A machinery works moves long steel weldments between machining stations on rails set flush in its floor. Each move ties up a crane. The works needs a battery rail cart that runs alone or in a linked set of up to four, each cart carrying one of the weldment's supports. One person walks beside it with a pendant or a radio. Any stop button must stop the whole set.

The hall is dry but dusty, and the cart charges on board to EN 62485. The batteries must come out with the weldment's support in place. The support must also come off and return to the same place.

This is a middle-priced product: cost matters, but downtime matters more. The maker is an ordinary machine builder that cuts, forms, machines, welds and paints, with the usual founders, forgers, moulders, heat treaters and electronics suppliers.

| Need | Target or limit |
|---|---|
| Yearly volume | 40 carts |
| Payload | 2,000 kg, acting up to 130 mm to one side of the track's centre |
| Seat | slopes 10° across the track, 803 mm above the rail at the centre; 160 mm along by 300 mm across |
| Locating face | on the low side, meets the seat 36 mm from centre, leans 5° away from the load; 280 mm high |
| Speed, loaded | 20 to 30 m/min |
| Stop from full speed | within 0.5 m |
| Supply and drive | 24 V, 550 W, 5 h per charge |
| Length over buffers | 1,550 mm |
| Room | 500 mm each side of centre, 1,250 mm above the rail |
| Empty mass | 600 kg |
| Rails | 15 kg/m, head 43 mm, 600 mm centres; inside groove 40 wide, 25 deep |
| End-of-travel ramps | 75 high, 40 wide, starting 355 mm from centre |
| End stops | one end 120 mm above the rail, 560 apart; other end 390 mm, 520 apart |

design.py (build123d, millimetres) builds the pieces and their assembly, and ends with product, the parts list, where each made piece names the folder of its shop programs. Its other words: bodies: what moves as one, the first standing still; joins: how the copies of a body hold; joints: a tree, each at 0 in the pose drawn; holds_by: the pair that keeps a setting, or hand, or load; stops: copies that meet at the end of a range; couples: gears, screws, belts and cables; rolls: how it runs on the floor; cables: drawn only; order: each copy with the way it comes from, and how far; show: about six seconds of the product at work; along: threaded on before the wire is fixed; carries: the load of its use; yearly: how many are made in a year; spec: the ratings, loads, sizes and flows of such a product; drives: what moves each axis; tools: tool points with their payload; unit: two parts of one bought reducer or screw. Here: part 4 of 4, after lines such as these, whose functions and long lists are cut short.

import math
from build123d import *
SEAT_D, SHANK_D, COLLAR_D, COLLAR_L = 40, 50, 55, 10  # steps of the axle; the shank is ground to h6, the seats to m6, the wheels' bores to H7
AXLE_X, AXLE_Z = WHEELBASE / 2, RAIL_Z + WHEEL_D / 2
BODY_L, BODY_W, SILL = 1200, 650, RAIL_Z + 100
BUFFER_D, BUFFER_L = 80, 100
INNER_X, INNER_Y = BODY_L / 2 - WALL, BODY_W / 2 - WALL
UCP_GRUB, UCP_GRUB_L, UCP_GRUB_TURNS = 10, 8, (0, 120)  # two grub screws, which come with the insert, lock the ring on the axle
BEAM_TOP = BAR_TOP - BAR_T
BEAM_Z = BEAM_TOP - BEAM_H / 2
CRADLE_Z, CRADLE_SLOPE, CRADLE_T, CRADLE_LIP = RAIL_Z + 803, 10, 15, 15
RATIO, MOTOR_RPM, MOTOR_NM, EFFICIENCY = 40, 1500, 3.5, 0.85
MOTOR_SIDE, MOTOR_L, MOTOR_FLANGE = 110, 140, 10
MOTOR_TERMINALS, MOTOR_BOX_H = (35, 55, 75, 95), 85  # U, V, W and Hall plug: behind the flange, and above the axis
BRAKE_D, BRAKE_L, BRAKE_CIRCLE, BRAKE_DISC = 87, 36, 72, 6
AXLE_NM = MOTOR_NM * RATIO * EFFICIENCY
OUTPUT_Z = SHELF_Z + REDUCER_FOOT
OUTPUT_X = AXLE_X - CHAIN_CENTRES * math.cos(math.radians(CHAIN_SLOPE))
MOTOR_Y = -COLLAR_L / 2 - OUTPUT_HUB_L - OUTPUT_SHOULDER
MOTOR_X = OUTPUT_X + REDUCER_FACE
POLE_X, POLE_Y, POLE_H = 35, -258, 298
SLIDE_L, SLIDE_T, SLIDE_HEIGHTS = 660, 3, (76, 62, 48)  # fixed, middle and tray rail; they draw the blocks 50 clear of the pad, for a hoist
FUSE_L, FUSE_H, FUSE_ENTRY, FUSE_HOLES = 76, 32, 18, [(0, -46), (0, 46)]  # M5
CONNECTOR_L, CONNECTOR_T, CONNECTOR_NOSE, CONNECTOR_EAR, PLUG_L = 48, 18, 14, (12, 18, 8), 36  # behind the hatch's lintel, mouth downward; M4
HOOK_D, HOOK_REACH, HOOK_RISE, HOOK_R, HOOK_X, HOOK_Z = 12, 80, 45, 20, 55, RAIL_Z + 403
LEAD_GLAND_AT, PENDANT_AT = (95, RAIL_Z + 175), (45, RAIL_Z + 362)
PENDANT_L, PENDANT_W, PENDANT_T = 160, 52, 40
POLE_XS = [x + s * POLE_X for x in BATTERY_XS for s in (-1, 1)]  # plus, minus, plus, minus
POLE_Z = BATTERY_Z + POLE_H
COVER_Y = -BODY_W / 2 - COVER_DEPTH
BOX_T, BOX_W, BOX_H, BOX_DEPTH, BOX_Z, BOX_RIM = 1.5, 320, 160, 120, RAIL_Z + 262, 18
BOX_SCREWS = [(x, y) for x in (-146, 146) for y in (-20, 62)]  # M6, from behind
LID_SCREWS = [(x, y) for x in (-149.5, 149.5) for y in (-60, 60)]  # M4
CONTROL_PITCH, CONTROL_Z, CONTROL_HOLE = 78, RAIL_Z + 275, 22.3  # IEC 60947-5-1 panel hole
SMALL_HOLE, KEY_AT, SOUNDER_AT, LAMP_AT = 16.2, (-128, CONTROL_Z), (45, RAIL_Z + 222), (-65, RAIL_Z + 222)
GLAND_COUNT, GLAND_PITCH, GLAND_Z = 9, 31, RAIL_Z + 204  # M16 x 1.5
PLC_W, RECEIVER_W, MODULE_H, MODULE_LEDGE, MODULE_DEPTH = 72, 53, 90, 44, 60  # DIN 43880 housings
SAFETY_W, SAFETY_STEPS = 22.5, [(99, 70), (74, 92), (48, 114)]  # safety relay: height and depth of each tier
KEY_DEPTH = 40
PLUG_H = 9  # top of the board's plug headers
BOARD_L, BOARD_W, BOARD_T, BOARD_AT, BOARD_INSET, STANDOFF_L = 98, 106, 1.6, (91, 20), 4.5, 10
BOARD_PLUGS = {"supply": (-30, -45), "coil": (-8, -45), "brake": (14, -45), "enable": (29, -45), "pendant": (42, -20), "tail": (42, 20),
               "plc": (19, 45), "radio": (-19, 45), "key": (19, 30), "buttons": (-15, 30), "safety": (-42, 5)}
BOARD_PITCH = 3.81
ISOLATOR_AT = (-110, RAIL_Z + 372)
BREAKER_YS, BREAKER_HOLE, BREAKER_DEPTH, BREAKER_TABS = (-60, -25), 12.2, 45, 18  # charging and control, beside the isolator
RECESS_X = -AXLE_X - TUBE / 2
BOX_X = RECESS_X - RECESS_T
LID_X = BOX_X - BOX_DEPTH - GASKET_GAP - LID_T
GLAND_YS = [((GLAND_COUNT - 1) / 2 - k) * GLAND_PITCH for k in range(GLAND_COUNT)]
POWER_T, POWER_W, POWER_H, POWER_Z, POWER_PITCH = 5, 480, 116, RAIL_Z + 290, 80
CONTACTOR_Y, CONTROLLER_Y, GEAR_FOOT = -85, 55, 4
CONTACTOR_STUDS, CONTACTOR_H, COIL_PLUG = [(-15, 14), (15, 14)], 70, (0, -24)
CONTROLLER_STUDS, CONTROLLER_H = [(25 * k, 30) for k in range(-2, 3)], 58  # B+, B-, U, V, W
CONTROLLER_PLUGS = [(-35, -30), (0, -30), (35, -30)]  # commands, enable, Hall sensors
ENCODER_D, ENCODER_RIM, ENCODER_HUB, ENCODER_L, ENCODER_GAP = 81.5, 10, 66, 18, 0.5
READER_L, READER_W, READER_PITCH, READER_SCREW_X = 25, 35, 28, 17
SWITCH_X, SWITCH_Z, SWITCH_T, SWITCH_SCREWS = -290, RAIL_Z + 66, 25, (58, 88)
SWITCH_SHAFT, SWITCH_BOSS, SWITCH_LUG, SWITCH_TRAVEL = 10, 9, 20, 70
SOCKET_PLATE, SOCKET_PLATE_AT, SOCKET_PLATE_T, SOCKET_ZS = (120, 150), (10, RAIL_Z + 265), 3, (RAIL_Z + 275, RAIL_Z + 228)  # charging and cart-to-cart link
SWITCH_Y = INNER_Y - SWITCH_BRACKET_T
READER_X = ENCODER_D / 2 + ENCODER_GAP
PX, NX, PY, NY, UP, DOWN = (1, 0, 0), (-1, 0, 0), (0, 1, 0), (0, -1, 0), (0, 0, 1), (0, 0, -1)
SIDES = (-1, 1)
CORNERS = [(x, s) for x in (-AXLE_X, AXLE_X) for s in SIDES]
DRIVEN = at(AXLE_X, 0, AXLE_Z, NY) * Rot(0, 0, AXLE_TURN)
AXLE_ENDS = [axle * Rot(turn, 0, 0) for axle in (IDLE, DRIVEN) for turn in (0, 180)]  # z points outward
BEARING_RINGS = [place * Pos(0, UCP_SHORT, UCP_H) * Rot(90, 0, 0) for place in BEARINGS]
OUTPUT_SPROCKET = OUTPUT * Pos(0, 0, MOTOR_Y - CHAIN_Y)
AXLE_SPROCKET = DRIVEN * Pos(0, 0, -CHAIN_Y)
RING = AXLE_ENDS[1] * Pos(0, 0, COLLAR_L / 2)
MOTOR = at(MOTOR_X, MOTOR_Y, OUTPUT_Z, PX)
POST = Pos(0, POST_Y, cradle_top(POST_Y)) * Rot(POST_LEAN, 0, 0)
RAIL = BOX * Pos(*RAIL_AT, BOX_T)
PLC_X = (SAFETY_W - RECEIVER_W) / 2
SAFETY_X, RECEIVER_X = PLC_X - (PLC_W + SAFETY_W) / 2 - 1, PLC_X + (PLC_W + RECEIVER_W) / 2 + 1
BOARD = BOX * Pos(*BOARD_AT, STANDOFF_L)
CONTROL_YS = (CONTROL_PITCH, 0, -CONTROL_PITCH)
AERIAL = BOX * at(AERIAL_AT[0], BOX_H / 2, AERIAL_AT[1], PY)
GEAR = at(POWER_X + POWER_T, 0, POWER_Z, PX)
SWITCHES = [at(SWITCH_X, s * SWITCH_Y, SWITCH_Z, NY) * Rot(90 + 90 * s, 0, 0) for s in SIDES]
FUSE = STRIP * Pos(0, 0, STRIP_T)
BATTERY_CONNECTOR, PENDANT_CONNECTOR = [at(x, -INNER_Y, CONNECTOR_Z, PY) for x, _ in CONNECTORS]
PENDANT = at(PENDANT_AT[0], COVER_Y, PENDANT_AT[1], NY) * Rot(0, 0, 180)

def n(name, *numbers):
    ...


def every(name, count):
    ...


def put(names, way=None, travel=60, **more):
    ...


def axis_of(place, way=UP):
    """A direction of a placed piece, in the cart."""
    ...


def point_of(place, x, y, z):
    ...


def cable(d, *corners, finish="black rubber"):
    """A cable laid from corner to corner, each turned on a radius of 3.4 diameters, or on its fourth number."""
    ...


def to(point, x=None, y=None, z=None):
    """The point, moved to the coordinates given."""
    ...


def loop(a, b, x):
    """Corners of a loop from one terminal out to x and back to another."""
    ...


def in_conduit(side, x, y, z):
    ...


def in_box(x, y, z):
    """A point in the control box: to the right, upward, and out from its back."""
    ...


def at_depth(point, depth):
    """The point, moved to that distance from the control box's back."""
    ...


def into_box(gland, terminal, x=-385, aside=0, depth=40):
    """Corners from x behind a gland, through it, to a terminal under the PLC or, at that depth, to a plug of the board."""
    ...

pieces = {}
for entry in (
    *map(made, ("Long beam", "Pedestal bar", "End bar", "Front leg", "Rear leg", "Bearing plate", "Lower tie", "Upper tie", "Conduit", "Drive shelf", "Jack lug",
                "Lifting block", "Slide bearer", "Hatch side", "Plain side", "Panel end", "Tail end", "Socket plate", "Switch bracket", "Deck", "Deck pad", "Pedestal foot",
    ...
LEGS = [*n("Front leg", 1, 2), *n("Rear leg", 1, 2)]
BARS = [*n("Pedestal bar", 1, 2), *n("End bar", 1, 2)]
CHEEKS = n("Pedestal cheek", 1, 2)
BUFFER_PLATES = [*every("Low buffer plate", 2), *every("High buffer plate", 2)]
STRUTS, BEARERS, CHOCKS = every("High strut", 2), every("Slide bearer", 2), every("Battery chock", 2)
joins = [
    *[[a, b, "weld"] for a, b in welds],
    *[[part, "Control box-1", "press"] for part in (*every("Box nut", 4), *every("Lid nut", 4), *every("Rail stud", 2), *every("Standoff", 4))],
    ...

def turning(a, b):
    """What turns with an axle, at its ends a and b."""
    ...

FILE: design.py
def axle_ends(a, b):
    """Bearing, shim, spacer, key, wheel and end plate on both ends of an axle; the grub screws are tightened last."""
    return [step for k, way in ((a, NY), (b, PY)) for step in (
        put([*n("Bearing housing", k), *n("Bearing insert", k), *n("Bearing ring", k)], way, 150), put(n("Bearing shim", k), UP, 20),
        put(n("Spacer", k), way, 100), put(n("Wheel key", k), axis_of(AXLE_ENDS[k - 1], PX), 20),
        put(n("Wheel", k), way, 80), put(n("End plate", k), way, 20), put(n("Axle screw", k), way, 40),
        *[put(n("Grub screw", number), path=[axis_of(BEARING_RINGS[k - 1] * Rot(0, 0, turn), move) for move in ((7, 0, 0), (0, 0, 10), (120, 0, 0))])
          for number, turn in enumerate(UCP_GRUB_TURNS, 2 * k - 1)])]


def set_screw_steps(name, hub):
    return [put(n(name, k), axis_of(hub, way), 30) for k, way in ((1, PX), (2, PY))]


order = [
    {"group": "frame", "steps": [
        put(["Long beam-1"]), put(["Pedestal bar-1"], UP), put(["Long beam-2"], DOWN), put(BARS[1:], UP), put(LEGS, DOWN),
        put(n("Beam cap", 1, 2), NX, 20), put(n("Beam cap", 3, 4), PX, 20), put(n("Lifting block", 1, 3), NY), put(n("Lifting block", 2, 4), PY), put(every("Deck pad", 2), UP),
        put(["Upper tie-1"], NX), put(n("Conduit", 1, 2), DOWN), put(["Drive shelf-1"], DOWN), put(["Jack lug-5"], UP),
        put(every("Bearing plate", 4), DOWN), put(every("Jack lug", 4), DOWN), put(["Lower tie-1"], DOWN), put(every("Case hanger", 2), DOWN),
        put(STRUTS, PX), put(["Plain side-1"], PY), put(BEARERS, DOWN, 100), put(["Hatch side-1"], NY),
        put(every("Switch bracket", 2), DOWN), put(BUFFER_PLATES[:2], NX), put(BUFFER_PLATES[2:], PX), put(["Panel end-1"], NX), put(["Tail end-1"], PX), put(["Socket plate-1"], UP, 350)]},
    put(["@frame"]),
    put(n("Conduit bush", 1, 2), path=[[-90, 0, 0], [0, 0, 100]]), put(n("Conduit bush", 3, 4), path=[[30, 0, 0], [0, 0, 100]]),
    *[step for k, (x, _) in enumerate(CORNERS, 1) for step in (
        {"group": f"jack {k}", "steps": [put(n("Jack screw", k)), put(n("Jack nut", k), (math.copysign(1, x), 0, 0), 45)]},
        put([f"@jack {k}"], path=[[-math.copysign(35, x), 0, 0], [0, 0, -100]]))],
    put(n("Buffer", 1, 2), NX), put(n("Buffer", 3, 4), PX),
    {"group": "idle wheelset", "steps": [put(["Idle axle-1"]), put(["Encoder ring-1"], PY, 320), *set_screw_steps("Ring set screw", RING), *axle_ends(1, 2)]},
    put(["@idle wheelset"], DOWN, 250),
    {"group": "drive wheelset", "steps": [put(["Drive axle-1"]), put(["Sprocket key-1"], axis_of(DRIVEN, PX), 20), put(["Axle sprocket-1"], NY, 320),
                                          *set_screw_steps("Axle set screw", AXLE_SPROCKET), *axle_ends(3, 4)]},
    put(["@drive wheelset"], DOWN, 250), put(every("Bearing washer", 8), DOWN, 120), put(every("Bearing bolt", 8), DOWN, 150),
    {"group": "reducer", "steps": [
        put(["Reducer case-1", "Reducer output-1", "Reducer input-1"]), put(["Output sprocket-1"], PY, 70), *set_screw_steps("Output set screw", OUTPUT_SPROCKET)]},
    put(["@reducer"], UP, 350), put(every("Reducer washer", 4), DOWN), put(every("Reducer bolt", 4), DOWN),
    {"group": "tensioner", "steps": [put(["Tension screw-1"]), put(["Jack nut-5"], NX, 45)]},
    put(["@tensioner"], path=[[50, 0, 0], [0, 0, 60], [200, 0, 0]]),
    {"group": "motor", "steps": [put(["Motor stator-1", "Motor rotor-1"]), put(["Brake body-1", "Brake disc-1"], PX, 40), put(every("Brake screw", 3), PX)]},
    put(["@motor"], path=[[45, 0, 0], [0, 0, -25], [260, 0, 0]]), put(every("Motor screw", 4), PX, 260),  # through the opening in the tail
    put(["Charging socket-1", "Link socket-1"], PX), put(every("Socket nut", 2), path=[[-30, 0, 0], [0, 90, 0], [0, 0, 350]]), put(["Link plug-1"], PX, 20),
    put(every("Chain", 2), in_place="opened"),
    {"group": "guard", "steps": [put(["Chain guard-1"]), put(["Guard side-1"], NY, 20)]},
    put(["@guard"], path=[[0, 0, 220], [-24, 0, 0], [0, 0, 200]]), put(every("Guard screw", 2), UP),
    {"group": "case", "steps": [put(["Sprocket case-1"]), put(["Case side-1"], NY, 20)]},
    put(["@case"], DOWN, 200), *[put(n("Case screw", *numbers), path=[[0, y, 0], [-100, 0, 0], [0, 0, -250]]) for numbers, y in (((1, 2), 30), ((3, 4), -30))],
    {"group": "reader", "steps": [put(["Encoder bracket-1"]), put(["Encoder reader-1"], PY, 20), put(every("Reader screw", 2), PY, 25),
                                  put(every("Reader washer", 2), NY, 15), put(every("Reader nut", 2), NY, 15)]},
    put(["@reader"], PX, 100), put(every("Bracket screw", 2), path=[[80, 0, 0], [0, 0, 400]]),
    put([*every("Limit switch", 2), *every("Switch shaft", 2), *every("Switch lever", 2)], DOWN, 80), put(n("Switch screw", 1, 2), NY, 20), put(n("Switch screw", 3, 4), PY, 20),
    {"group": "modules", "steps": [put(["DIN rail-1"]), put(["PLC-1"], PY, 120), put(["Safety relay-1"], PY, 50), put(["Radio receiver-1"], NY, 100)]},
    {"group": "lid", "steps": [
        put(["Box lid-1"]), put(["Lid gasket-1"], PX, 20), put(every("Lid spacer", 4), PX, 20),
        put(["Key switch-1", "Sounder-1", "Fault lamp-1"], NX, 40), put(every("Panel nut", 3), PX, 40),
        put(["Stop bezel-1", "Stop button-1", "Start bezel-1", "Start button-1", "Emergency stop-1", "Emergency head-1"], NX, 40),
        put([*every("Button nut", 2), "Emergency nut-1"], PX, 40), put([*every("Button contacts", 2), "Emergency contacts-1"], PX, 40)]},
    {"group": "control box", "steps": [
        put(["Control box-1"]),
        *[put(n(name, k), path=[[lift, 0, 0], [0, x / 2, -y / 2], [-BOX_DEPTH, 0, 0]])
          for name, places, lift in (("Box nut", BOX_SCREWS, -15), ("Lid nut", LID_SCREWS, 15)) for k, (x, y) in enumerate(places, 1)],
        put(["Aerial-1"], UP, 20), put(["Aerial nut-1"], path=[[0, 0, -30], [-130, 0, 0]]), put([*every("Rail stud", 2), *every("Standoff", 4), *every("Gland", 9)], PX, 30),
        put(every("Gland nut", 9), path=[[-20, 0, 0], [0, 0, 30], [-110, 0, 0]]), put(["@modules"], NX, 130), put(every("Rail nut", 2), NX, 130), put(["Relay board-1"], NX, 130), put(every("Board screw", 4), NX, 130),
        put(["@lid"], NX), put(every("Lid washer", 4), NX, 20), put(every("Lid screw", 4), NX, 20)]},
    {"group": "panel", "steps": [
        put(["Panel recess-1"]), put(["Isolator knob-1"], NX, 150), put(["Isolator body-1"], PX, 80), put(["Charging breaker-1", "Control breaker-1"], PX, 80), put(every("Breaker nut", 2), NX, 150),
        put(["@control box"], NX, 170), put(every("Box screw", 4), PX)]},
    put(["@panel"], NX, 200), put(every("Recess screw", 4), NX, 150),
    {"group": "switchgear", "steps": [put(["Power plate-1"]), put(["Contactor-1", "Motor controller-1"], PX, 20), put(every("Gear screw", 6), PX, 80)]},
    put(["@switchgear"], path=[[140, 0, 0], [0, 0, -350]]), put(every("Plate screw", 4), path=[[140, 0, 0], [0, 0, -400]]),
    put(["Battery connector-1", "Pendant connector-1"], path=[[0, 10, 0], [0, 0, -80], [0, -80, 0]]), put(every("Connector screw", 4), NY, 20),
    put(every("Slide shim", 8), UP, 80), put([*every("Fixed rail", 2), *every("Middle rail", 2)], DOWN, 120),
    *[put(n("Slide screw", *numbers), path=[[x, 0, 0], [0, 0, -100]]) for numbers, x in (((1, 2, 3, 4), 60), ((5, 6, 7, 8), -60))],
    {"group": "battery", "steps": [
        put(["Battery tray-1"]), put(CHOCKS, UP, 100), put(every("Rod anchor", 2), DOWN, 20), put(["Fuse strip-1"], NY, 20),
        put(n("Tray nut", 1, 2, 3, 4), path=[[20, 0, 0], [0, 0, 60]]), put(n("Tray nut", 5, 6, 7, 8), path=[[-20, 0, 0], [0, 0, 60]]),
        put(["Tray rail-1"], NX, 20), put(["Tray rail-2"], PX, 20), put(n("Tray screw", 1, 2, 3, 4), NX, 20), put(n("Tray screw", 5, 6, 7, 8), PX, 20),
        put(["Tray handle-1"], NY, 20), put(every("Handle screw", 2), path=[[0, 60, 0], [0, 0, 60]]), put(["Main fuse-1"], NY, 20), put(every("Fuse screw", 2), NY, 40),
        put(every("Tie rod", 2), UP, 120), put(every("Rod nut", 2), DOWN, 20), put(every("Battery", 2), UP, 340),
        put(["Battery link-1", *every("Cable lug", 2)], UP, 40), put(every("Pole bolt", 4), UP, 40), put(every("Pole cover", 2), UP, 40), put(["Battery clamp-1"], UP, 30), put(every("Clamp nut", 2), UP, 20)]},
    put(["@battery"], NY, SLIDE_L + 20), put(["Battery plug-1", "Pendant plug-1"], path=[[0, 0, -20], [0, -60, 0]]),
    {"group": "cover", "steps": [put(["Side cover-1"]), put(["Hook bar-1"], PY), put(every("Hook", 2), NY, 20), put(["Hook rail-1"], NY, 20), put(["Gland-10"], NY, 20), put(["Gland nut-10"], PY, 20)]},
    put(["@cover"], NY), put(every("Cover screw", 6), NY, 20),
    {"group": "pendant", "steps": [put(["Pendant-1", *every("Pendant button", 2)]), put(every("Pendant magnet", 2), PY, 10)]}, put(["@pendant"], NY, 100),
    put(every("Deck", 2), UP), put(every("Deck screw", 4), UP),
    {"group": "pedestal", "steps": [
        put(["Pedestal foot-1"]), put(["Pedestal high end-1", "Pedestal low end-1", "Pedestal rib-1"], UP), put(CHEEKS[:1], NX), put(CHEEKS[1:], PX), put(["Cradle-1"], UP),
        put(["Post-1"], UP), put(["Gusset-1"], (0, -1, 1)), put(["Post liner-1"], axis_of(POST, PY), 30), put(every("Liner screw", 6), axis_of(POST, PY)), put(every("Liner nut", 6), axis_of(POST, NY), 20)]},
    put(["@pedestal"], UP), put(every("Pedestal washer", 12), UP, 20), put(every("Pedestal bolt", 12), UP, 70), put(every("Dowel", 2), UP, 40),
]

# Terminals
PLUG = {name: point_of(BOARD, x, y, BOARD_T + PLUG_H) for name, (x, y) in BOARD_PLUGS.items()}
PLC_IN = [point_of(RAIL, PLC_X + 15 * k, -MODULE_H / 2, MODULE_LEDGE - 6) for k in range(-2, 3)]
PLC_OUT = [point_of(RAIL, PLC_X + x, 5 - MODULE_H / 2, MODULE_LEDGE) for x in (14, 28)]
PLC_TOP = [point_of(RAIL, PLC_X + x, MODULE_H / 2, z) for x, z in ((7, 36), (28, 20))]
RECEIVER_TOP = [point_of(RAIL, RECEIVER_X + x, MODULE_H / 2, z) for x, z in ((-14, 20), (14, 36))]
SAFETY_TOP = point_of(RAIL, SAFETY_X, SAFETY_STEPS[1][0] / 2, SAFETY_STEPS[1][1] - 10)
KEY_BACK = (LID_X + KEY_DEPTH, *KEY_AT)
BUTTON_PINS = [to(PLUG["buttons"], y=PLUG["buttons"][1] + (3.5 - pin) * BOARD_PITCH) for pin in range(8)]
FUSE_IN, FUSE_OUT = [point_of(FUSE, 0, s * FUSE_L / 2, FUSE_ENTRY) for s in (1, -1)]
PLUG_PLUS, PLUG_MINUS, CART_PLUS, CART_MINUS = [point_of(BATTERY_CONNECTOR, x, y, CONNECTOR_T / 2) for y in (-PLUG_L, CONNECTOR_L) for x in (8, -8)]
LEAD_PLUG, LEAD_SOCKET = [point_of(PENDANT_CONNECTOR, 0, y, CONNECTOR_T / 2) for y in (-PLUG_L, CONNECTOR_L)]
CONTACTOR_IN, CONTACTOR_OUT, COIL = [point_of(GEAR, CONTACTOR_Y + y, z, CONTACTOR_H) for y, z in (*CONTACTOR_STUDS, COIL_PLUG)]
B_PLUS, B_MINUS, *PHASES, COMMANDS, ENABLE, HALL = [point_of(GEAR, CONTROLLER_Y + y, z, CONTROLLER_H) for y, z in (*CONTROLLER_STUDS, *CONTROLLER_PLUGS)]
ISOLATOR_IN, ISOLATOR_OUT = [(RECESS_X + 56, ISOLATOR_AT[0] + y, ISOLATOR_AT[1]) for y in (-12, 12)]
CHARGING_IN, CHARGING_OUT, CONTROL_IN, CONTROL_OUT = [(RECESS_X + BREAKER_DEPTH, y, ISOLATOR_AT[1] + s * BREAKER_TABS / 2) for y in BREAKER_YS for s in SIDES]
PLUS, MINUS = [(x, POLE_Y - 30, POLE_Z + 4.5) for x in POLE_XS[::3]]
*WINDINGS, HALL_PLUG = [point_of(MOTOR, 0, MOTOR_BOX_H, z) for z in MOTOR_TERMINALS]
BRAKE_PLUG = point_of(MOTOR, BRAKE_D / 2 + 6, 0, MOTOR_L + BRAKE_L / 2)
CHARGE = [(INNER_X - 24, y, SOCKET_ZS[0]) for y in (-5, 5)]
INHIBIT = (INNER_X - 24, 0, SOCKET_ZS[0] - 7)
LINK = [(INNER_X - 24, 0, SOCKET_ZS[1] + z) for z in (-2, 7)]
READER = (READER_X + READER_L + 4 - AXLE_X, (COLLAR_L + ENCODER_RIM) / 2, AXLE_Z)
LIMITS = [point_of(place, SWITCH_SCREWS[1] + 10, 0, -SWITCH_T / 2) for place in SWITCHES]
SLEEVE = point_of(PENDANT, PENDANT_L / 2 + 22, 0, PENDANT_T / 2)


def contact(button, y, end):
    """A terminal at the top (end = 1) or bottom of a button's contact block."""
    return (LID_X + 40, CONTROL_YS[button] + y, CONTROL_Z + 19 * end)


def bridge(a, b, height):
    return [a, to(a, z=a[2] + height), to(b, z=a[2] + height), b]


def to_contact(pin, button, y, end, depth):
    """Corners from a pin of the buttons' plug out to that depth, and on to a terminal: from above, or round the contact block from below."""
    start, terminal = BUTTON_PINS[pin], contact(button, y, end)
    near = to(terminal, z=terminal[2] + 12 * end)
    if end == -1:
        return [start, at_depth(start, depth), at_depth(near, depth), near, terminal]
    return [start, at_depth(start, depth), *([near] if abs(start[1] - terminal[1]) > 20 else []), terminal]


def coil():
    """The pendant's lead, wound over both hooks. Each turn: distance from the cover, layer, left and right end, left and right depth."""
    turns = [(9, 0, -178, 255, 124, 96), (20, 0, -150, 282, 108, 104), (14, 1, -168, 246, 142, 92), (31, 0, -140, 290, 100, 118),
             (42, 0, -186, 258, 120, 108), (36, 1, -160, 264, 136, 100), (53, 0, -180, 252, 112, 90)]
    rest = HOOK_Z + HOOK_D / 2 + LEAD_D / 2
    corners = [SLEEVE, to(SLEEVE, -125), (-125, SLEEVE[1] + 9, rest - 138)]
    for out, layer, left, right, left_depth, right_depth in turns:
        y, top = COVER_Y - out, rest + layer * (LEAD_D - 1)
        corners += [(right - 24, y, top - right_depth, 0.48 * right_depth), (right, y, top, 0.46 * right_depth),
                    (left, y, top, 0.42 * left_depth), (left + 24, y - 6, top - left_depth, 0.5 * left_depth)]
    return corners


LEAD_D = 10
LEAD_ENTRY = (LEAD_GLAND_AT[0], COVER_Y - 64, LEAD_GLAND_AT[1])
LEAD_INSIDE = to(LEAD_ENTRY, y=-300)
LEAD_SLACK = [to(LEAD_INSIDE, 172, z=200), to(LEAD_INSIDE, 172, z=285), to(LEAD_PLUG, z=300)]  # lets the cover come off far enough to pull the plug
OVER_HATCH = BEAM_TOP - 5.5  # the cart's leads run above the tray's way
RED_CORE, BLUE_CORE, GREY_SHEATH = "red rubber", "blue plastic", "grey plastic"

# Supply rails
#   Traction, 24 V, 28 A (56 A peak): two 12 V 180 Ah blocks in series, 80 A fuse on the tray, battery plug, isolator, contactor, motor controller; 10 mm2.
#   Control, 24 V, 1.8 A: from behind the isolator through a 5 A breaker to the relay board's 3.15 A fuse, and on to PLC, safety relay and sensors; 1 mm2.
#   Stations, 24 V, 0.2 A: through the board's 0.5 A fuse to the key switch and the link socket. The screen of the pendant's lead is on minus, so a crush blows it.
#   Charging, 28.8 V, 25 A: from the socket in the tail through a 30 A breaker to the isolator's switched side, and to the controller's minus stud; 4 mm2.
# Stops
#   Each of the safety relay's two channels passes one contact of the pendant's stop, one of the radio's and one of the emergency stop, which comes last.
#   A short between the channels, or from either to a supply, drops the relay. It is fed through the charging socket's drive-inhibit contact and the stop button.
#   The start button resets it on release, and only if the contactor's mirror contact and the board's group relay have both dropped.
#   Its first contact feeds contactor and brake, through the group relay. Its second passes the PLC's release to the controller's enable and the brake's transistor.
#   Its third lies in the link's loop, which runs through every cart of a set on one branched lead and feeds all their group relays; alone, the bridge plug closes it.
#   The key selects pendant, off or radio. It feeds that station alone, and bridges the radio's stop contacts in the pendant position.
# Loads and inputs
#   Motor: controller U, V, W, three cores in the -y conduit. Hall sensors: controller's Hall plug, in the +y conduit.
#   Brake, 0.83 A: the board's transistor; in the +y conduit. Contactor coil, 0.33 A, and mirror contact: the board's coil plug.
#   Controller's enable, 5 mA: two cores of their own, from the board's enable plug to the controller's. Without it the output stage is off, whatever contactor and PLC do.
#   PLC inputs: encoder A and B, both limit switches, the contactor's feed, forward and back of the selected station, the radio's fast.
#   PLC outputs: release, direction, lamp, sounder; speed is its 0-10 V output, to the command plug.
#   In a set, the PLC halves the speed ahead of the ramps, by the encoder's count, and from switching on until a ramp has set that count.
#   Link: the stop loop and the PLC's RS-485 port, with the drive-inhibit pair in one cable from the board's tail plug, in the +y conduit.
# Radio transmitter, link lead and charger serve the whole set of carts and are left out
# The control supply's two cores share a gland with a two-hole insert, as do the brake's and the enable's cables; the slack that lets the panel recess come out is left out
cables = [
    cable(8, PLUS, to(PLUS, y=FUSE_IN[1]), FUSE_IN, finish=RED_CORE),
    cable(8, FUSE_OUT, (*to(FUSE_OUT, z=222), 26), (*to(PLUG_PLUS, z=222), 26), PLUG_PLUS, finish=RED_CORE),
    cable(8, MINUS, to(MINUS, y=FUSE_IN[1]), to(MINUS, y=FUSE_IN[1], z=330), to(PLUG_MINUS, z=330), PLUG_MINUS),
    cable(8, CART_PLUS, to(CART_PLUS, z=OVER_HATCH), to(CART_PLUS, -200, z=OVER_HATCH), to(ISOLATOR_IN, -200, CART_PLUS[1]), to(ISOLATOR_IN, -200), ISOLATOR_IN, finish=RED_CORE),
    cable(8, CART_MINUS, to(CART_MINUS, z=OVER_HATCH), (-30, -288, OVER_HATCH), (-270, -288, OVER_HATCH), to(B_MINUS, -270, -288), to(B_MINUS, -270), B_MINUS),
    cable(8, *loop(ISOLATOR_OUT, CONTACTOR_IN, -300), finish=RED_CORE),
    cable(8, *loop(CONTACTOR_OUT, B_PLUS, -300), finish=RED_CORE),

    *[cable(8, stud, to(stud, x), in_conduit(-1, x, y, z), in_conduit(-1, winding[0], y, z), to(winding, z=winding[2] + 45), winding)
      for stud, winding, (x, y, z) in zip(PHASES, WINDINGS[::-1], ((-235, -6, 6), (-200, 6, 6), (-165, 6, -6)))],
    cable(5, *loop(to(ISOLATOR_OUT, y=ISOLATOR_OUT[1] + 3), CHARGING_IN, -394), finish=RED_CORE),
    cable(5, CHARGING_OUT, to(CHARGING_OUT, -352), in_conduit(-1, -352, -13, 0), in_conduit(-1, 545, -13, 0), to(CHARGE[0], 545, z=BEAM_Z - 50), to(CHARGE[0], 545), CHARGE[0], finish=RED_CORE),
    cable(5, to(B_MINUS, z=B_MINUS[2] + 3), to(B_MINUS, -315, z=B_MINUS[2] + 25), in_conduit(-1, -315, -6, -7), in_conduit(-1, 532, -6, -7), to(CHARGE[1], 532, z=BEAM_Z - 65), to(CHARGE[1], 532), CHARGE[1]),
    cable(4, *loop(to(ISOLATOR_OUT, z=ISOLATOR_OUT[2] - 3), CONTROL_IN, -375), finish=RED_CORE),
    cable(4, CONTROL_OUT, to(CONTROL_OUT, -318), (-318, GLAND_YS[4] - 2.3, GLAND_Z + 20), *into_box(4, to(PLUG["supply"], y=PLUG["supply"][1] - 2.3, z=PLUG["supply"][2] - 2), -345, -2.3), finish=RED_CORE),
    cable(4, B_MINUS, to(B_MINUS, -322, z=POWER_Z + 12), (-290, GLAND_YS[4] + 2.3, GLAND_Z + 20), *into_box(4, to(PLUG["supply"], y=PLUG["supply"][1] + 2.3, z=PLUG["supply"][2] + 2), -310, 2.3, 46), finish=BLUE_CORE),
    *[cable(5, *corners, finish=GREY_SHEATH) for corners in (
        [HALL, to(HALL, -135), in_conduit(1, -135, 0, -8), in_conduit(1, HALL_PLUG[0], 0, -8), to(HALL_PLUG, z=BEAM_Z - 40), HALL_PLUG],
        [BRAKE_PLUG, to(BRAKE_PLUG, y=-40), to(BRAKE_PLUG, y=-40, z=BEAM_Z), in_conduit(1, BRAKE_PLUG[0], -8, 4), in_conduit(1, -122, -8, 4), (-122, GLAND_YS[6] + 2.4, GLAND_Z + 30),
         *into_box(6, PLUG["brake"], -160, 2.4)],
        [LIMITS[1], to(LIMITS[1], -160), (-160, GLAND_YS[0], GLAND_Z - 40), *into_box(0, PLC_IN[0], -220)],
        [LIMITS[0], to(LIMITS[0], -160), (-160, GLAND_YS[3], GLAND_Z - 80), *into_box(3, PLC_IN[4], -240)],
        [READER, to(READER, -340), *into_box(1, PLC_IN[1], -340)],
        [COMMANDS, to(COMMANDS, -325), *into_box(2, PLC_IN[3], -325)],
        [COIL, to(COIL, -295), *into_box(5, PLUG["coil"], -295)],
        loop(PLUG["key"], KEY_BACK, BOX_X - 62))],
    cable(4, ENABLE, to(ENABLE, -280), to(ENABLE, -280, GLAND_YS[6] - 2.9), *into_box(6, PLUG["enable"], -280, -2.9, 35), finish=GREY_SHEATH),
    cable(7, LINK[0], to(LINK[0], 530), in_conduit(1, 530, 8, 4), in_conduit(1, -185, 8, 4), *into_box(7, PLUG["tail"], -185, depth=50), finish=GREY_SHEATH),
    cable(3, *loop(INHIBIT, LINK[1], INNER_X - 40), finish=GREY_SHEATH),
    cable(LEAD_D, *coil(), to(LEAD_ENTRY, -20, z=LEAD_ENTRY[2] + 122), LEAD_ENTRY, LEAD_INSIDE, *LEAD_SLACK, LEAD_PLUG),
    cable(8, LEAD_SOCKET, to(LEAD_SOCKET, z=OVER_HATCH), (40, -270, OVER_HATCH), (-235, -270, OVER_HATCH), (-235, -270, GLAND_Z), *into_box(8, PLUG["pendant"], -235, depth=50), finish=GREY_SHEATH),
    cable(6, PLUG["safety"], at_depth(PLUG["safety"], 56), to(at_depth(PLUG["safety"], 56), z=BOX_Z + 71), to(SAFETY_TOP, z=BOX_Z + 71), SAFETY_TOP, finish=GREY_SHEATH),
    *[cable(4, *corners, finish=GREY_SHEATH) for corners in (
        [PLUG["plc"], at_depth(PLUG["plc"], 48), in_box(0, 73, 48), to(PLC_TOP[0], z=BOX_Z + 73), PLC_TOP[0]],
        [PLUG["radio"], at_depth(PLUG["radio"], 38), to(RECEIVER_TOP[1], z=BOX_Z + 73), RECEIVER_TOP[1]])],
    *[cable(2, *corners, finish=BLUE_CORE) for corners in (
        to_contact(0, 0, 10, -1, 66), to_contact(1, 1, -10, -1, 70), to_contact(2, 0, 10, 1, 86), to_contact(3, 1, -10, 1, 93),  # stop and start
        to_contact(4, 2, 5, 1, 86), to_contact(5, 2, 5, -1, 66), to_contact(6, 2, -5, -1, 66), to_contact(7, 2, -5, 1, 86))],  # both channels of the emergency stop
    *[cable(3, *corners, finish=BLUE_CORE) for corners in (
        *[[(LID_X + 30, y, z + core), (LID_X + near, y, z + core), to(terminal, LID_X + far, z=terminal[2] + core), to(terminal, z=terminal[2] + core)]
          for (y, z), terminal, near, far in ((SOUNDER_AT, PLC_OUT[0], 40, 60), (LAMP_AT, PLC_OUT[1], 56, 56)) for core in (-2, 2)],
        bridge(RECEIVER_TOP[0], PLC_TOP[1], 12),
        [point_of(AERIAL, 0, 0, -8), to(point_of(AERIAL, 0, 0, 0), z=RECEIVER_TOP[0][2])])],
]

LEVERS = ("forward limit", "back limit")

product = {
    "name": "Rail-guided transfer cart, 2 t, with cradle and locating post",
    "yearly": 40,
    "pieces": pieces,
    "bodies": {
        "frame": ["Long beam-1"],
        "idle wheelset": ["Idle axle-1", "Encoder ring-1", *every("Ring set screw", 2), *turning(1, 2)],
        "drive wheelset": ["Drive axle-1", "Sprocket key-1", "Axle sprocket-1", *every("Axle set screw", 2), *turning(3, 4)],
        "output": ["Reducer output-1", "Output sprocket-1", *every("Output set screw", 2)],
        "rotor": ["Motor rotor-1", "Reducer input-1", "Brake disc-1"],
        **{name: [*n("Switch shaft", k), *n("Switch lever", k)] for k, name in enumerate(LEVERS, 1)},
    },
    "joins": joins,
    "joints": [
        {"name": "drive axle", "type": "hinge", "on": "frame", "moves": "drive wheelset", "at": [AXLE_X, 0, AXLE_Z], "axis": PY},
        {"name": "idle axle", "type": "hinge", "on": "frame", "moves": "idle wheelset", "at": [-AXLE_X, 0, AXLE_Z], "axis": PY},
        {"name": "reducer output", "type": "hinge", "on": "frame", "moves": "output", "at": [OUTPUT_X, MOTOR_Y, OUTPUT_Z], "axis": PY},
        {"name": "motor rotor", "type": "hinge", "on": "frame", "moves": "rotor", "at": [MOTOR_X, MOTOR_Y, OUTPUT_Z], "axis": PX},
        *[{"name": name, "type": "hinge", "on": "frame", "moves": name, "at": [SWITCH_X, s * SWITCH_Y, SWITCH_Z], "axis": NY, "range": [0, SWITCH_TRAVEL], "holds_by": "load"}
          for name, s in zip(LEVERS, SIDES)],
    ],
    "stops": [{"joint": name, "at": angle, "between": [*n("Switch shaft", k), *n("Limit switch", k)]} for k, name in enumerate(LEVERS, 1) for angle in (0, SWITCH_TRAVEL)],
    "couples": [
        *[{"follows": "reducer output", "drive": "drive axle", "between": ["Output sprocket-1", "Axle sprocket-1"], "belt": chain} for chain in every("Chain", 2)],
        {"follows": "motor rotor", "drive": "reducer output", "ratio": RATIO, "between": ["Reducer input-1", "Reducer output-1"], "unit": True},
    ],
    "drives": [{"joint": "drive axle", "by": ["Motor stator-1", "Motor rotor-1"], "rated": AXLE_NM, "peak": 2 * AXLE_NM, "speed": MOTOR_RPM / RATIO * 6, "brake": True}],
    "rolls": {"along": PX, "wheels": [["idle axle", "Wheel-1"], ["drive axle", "Wheel-3"]], "driven_by": "drive axle"},
    "tools": [{"on": "Cradle-1", "at": [0, 0, CRADLE_Z], "payload_kg": 2000}],
    "carries": [{"on": ["Cradle-1"], "newtons": 19620}],
    "cables": cables,
    "order": order,  # the harness is laid before the battery tray goes in
    "show": [{"move": {"drive axle": 540}, "seconds": 3}, {"move": {"drive axle": 0}, "seconds": 3}],
    "spec": {"size": [BODY_L + 2 * BUFFER_L, None, None], "grams": 470000, "volts": 24, "watts": 550, "run_hours": 5,
             "loads": [{"joint": "drive axle", "newton_metres": 2 * AXLE_NM},
                       {"on": "Post liner-1", "newtons": 3400, "way": NY},  # the workpiece's push down the cradle's slope
                       {"on": "Buffer-1", "newtons": 5000, "way": PX}]},  # 2.5 t stopped from full speed by two buffers
}
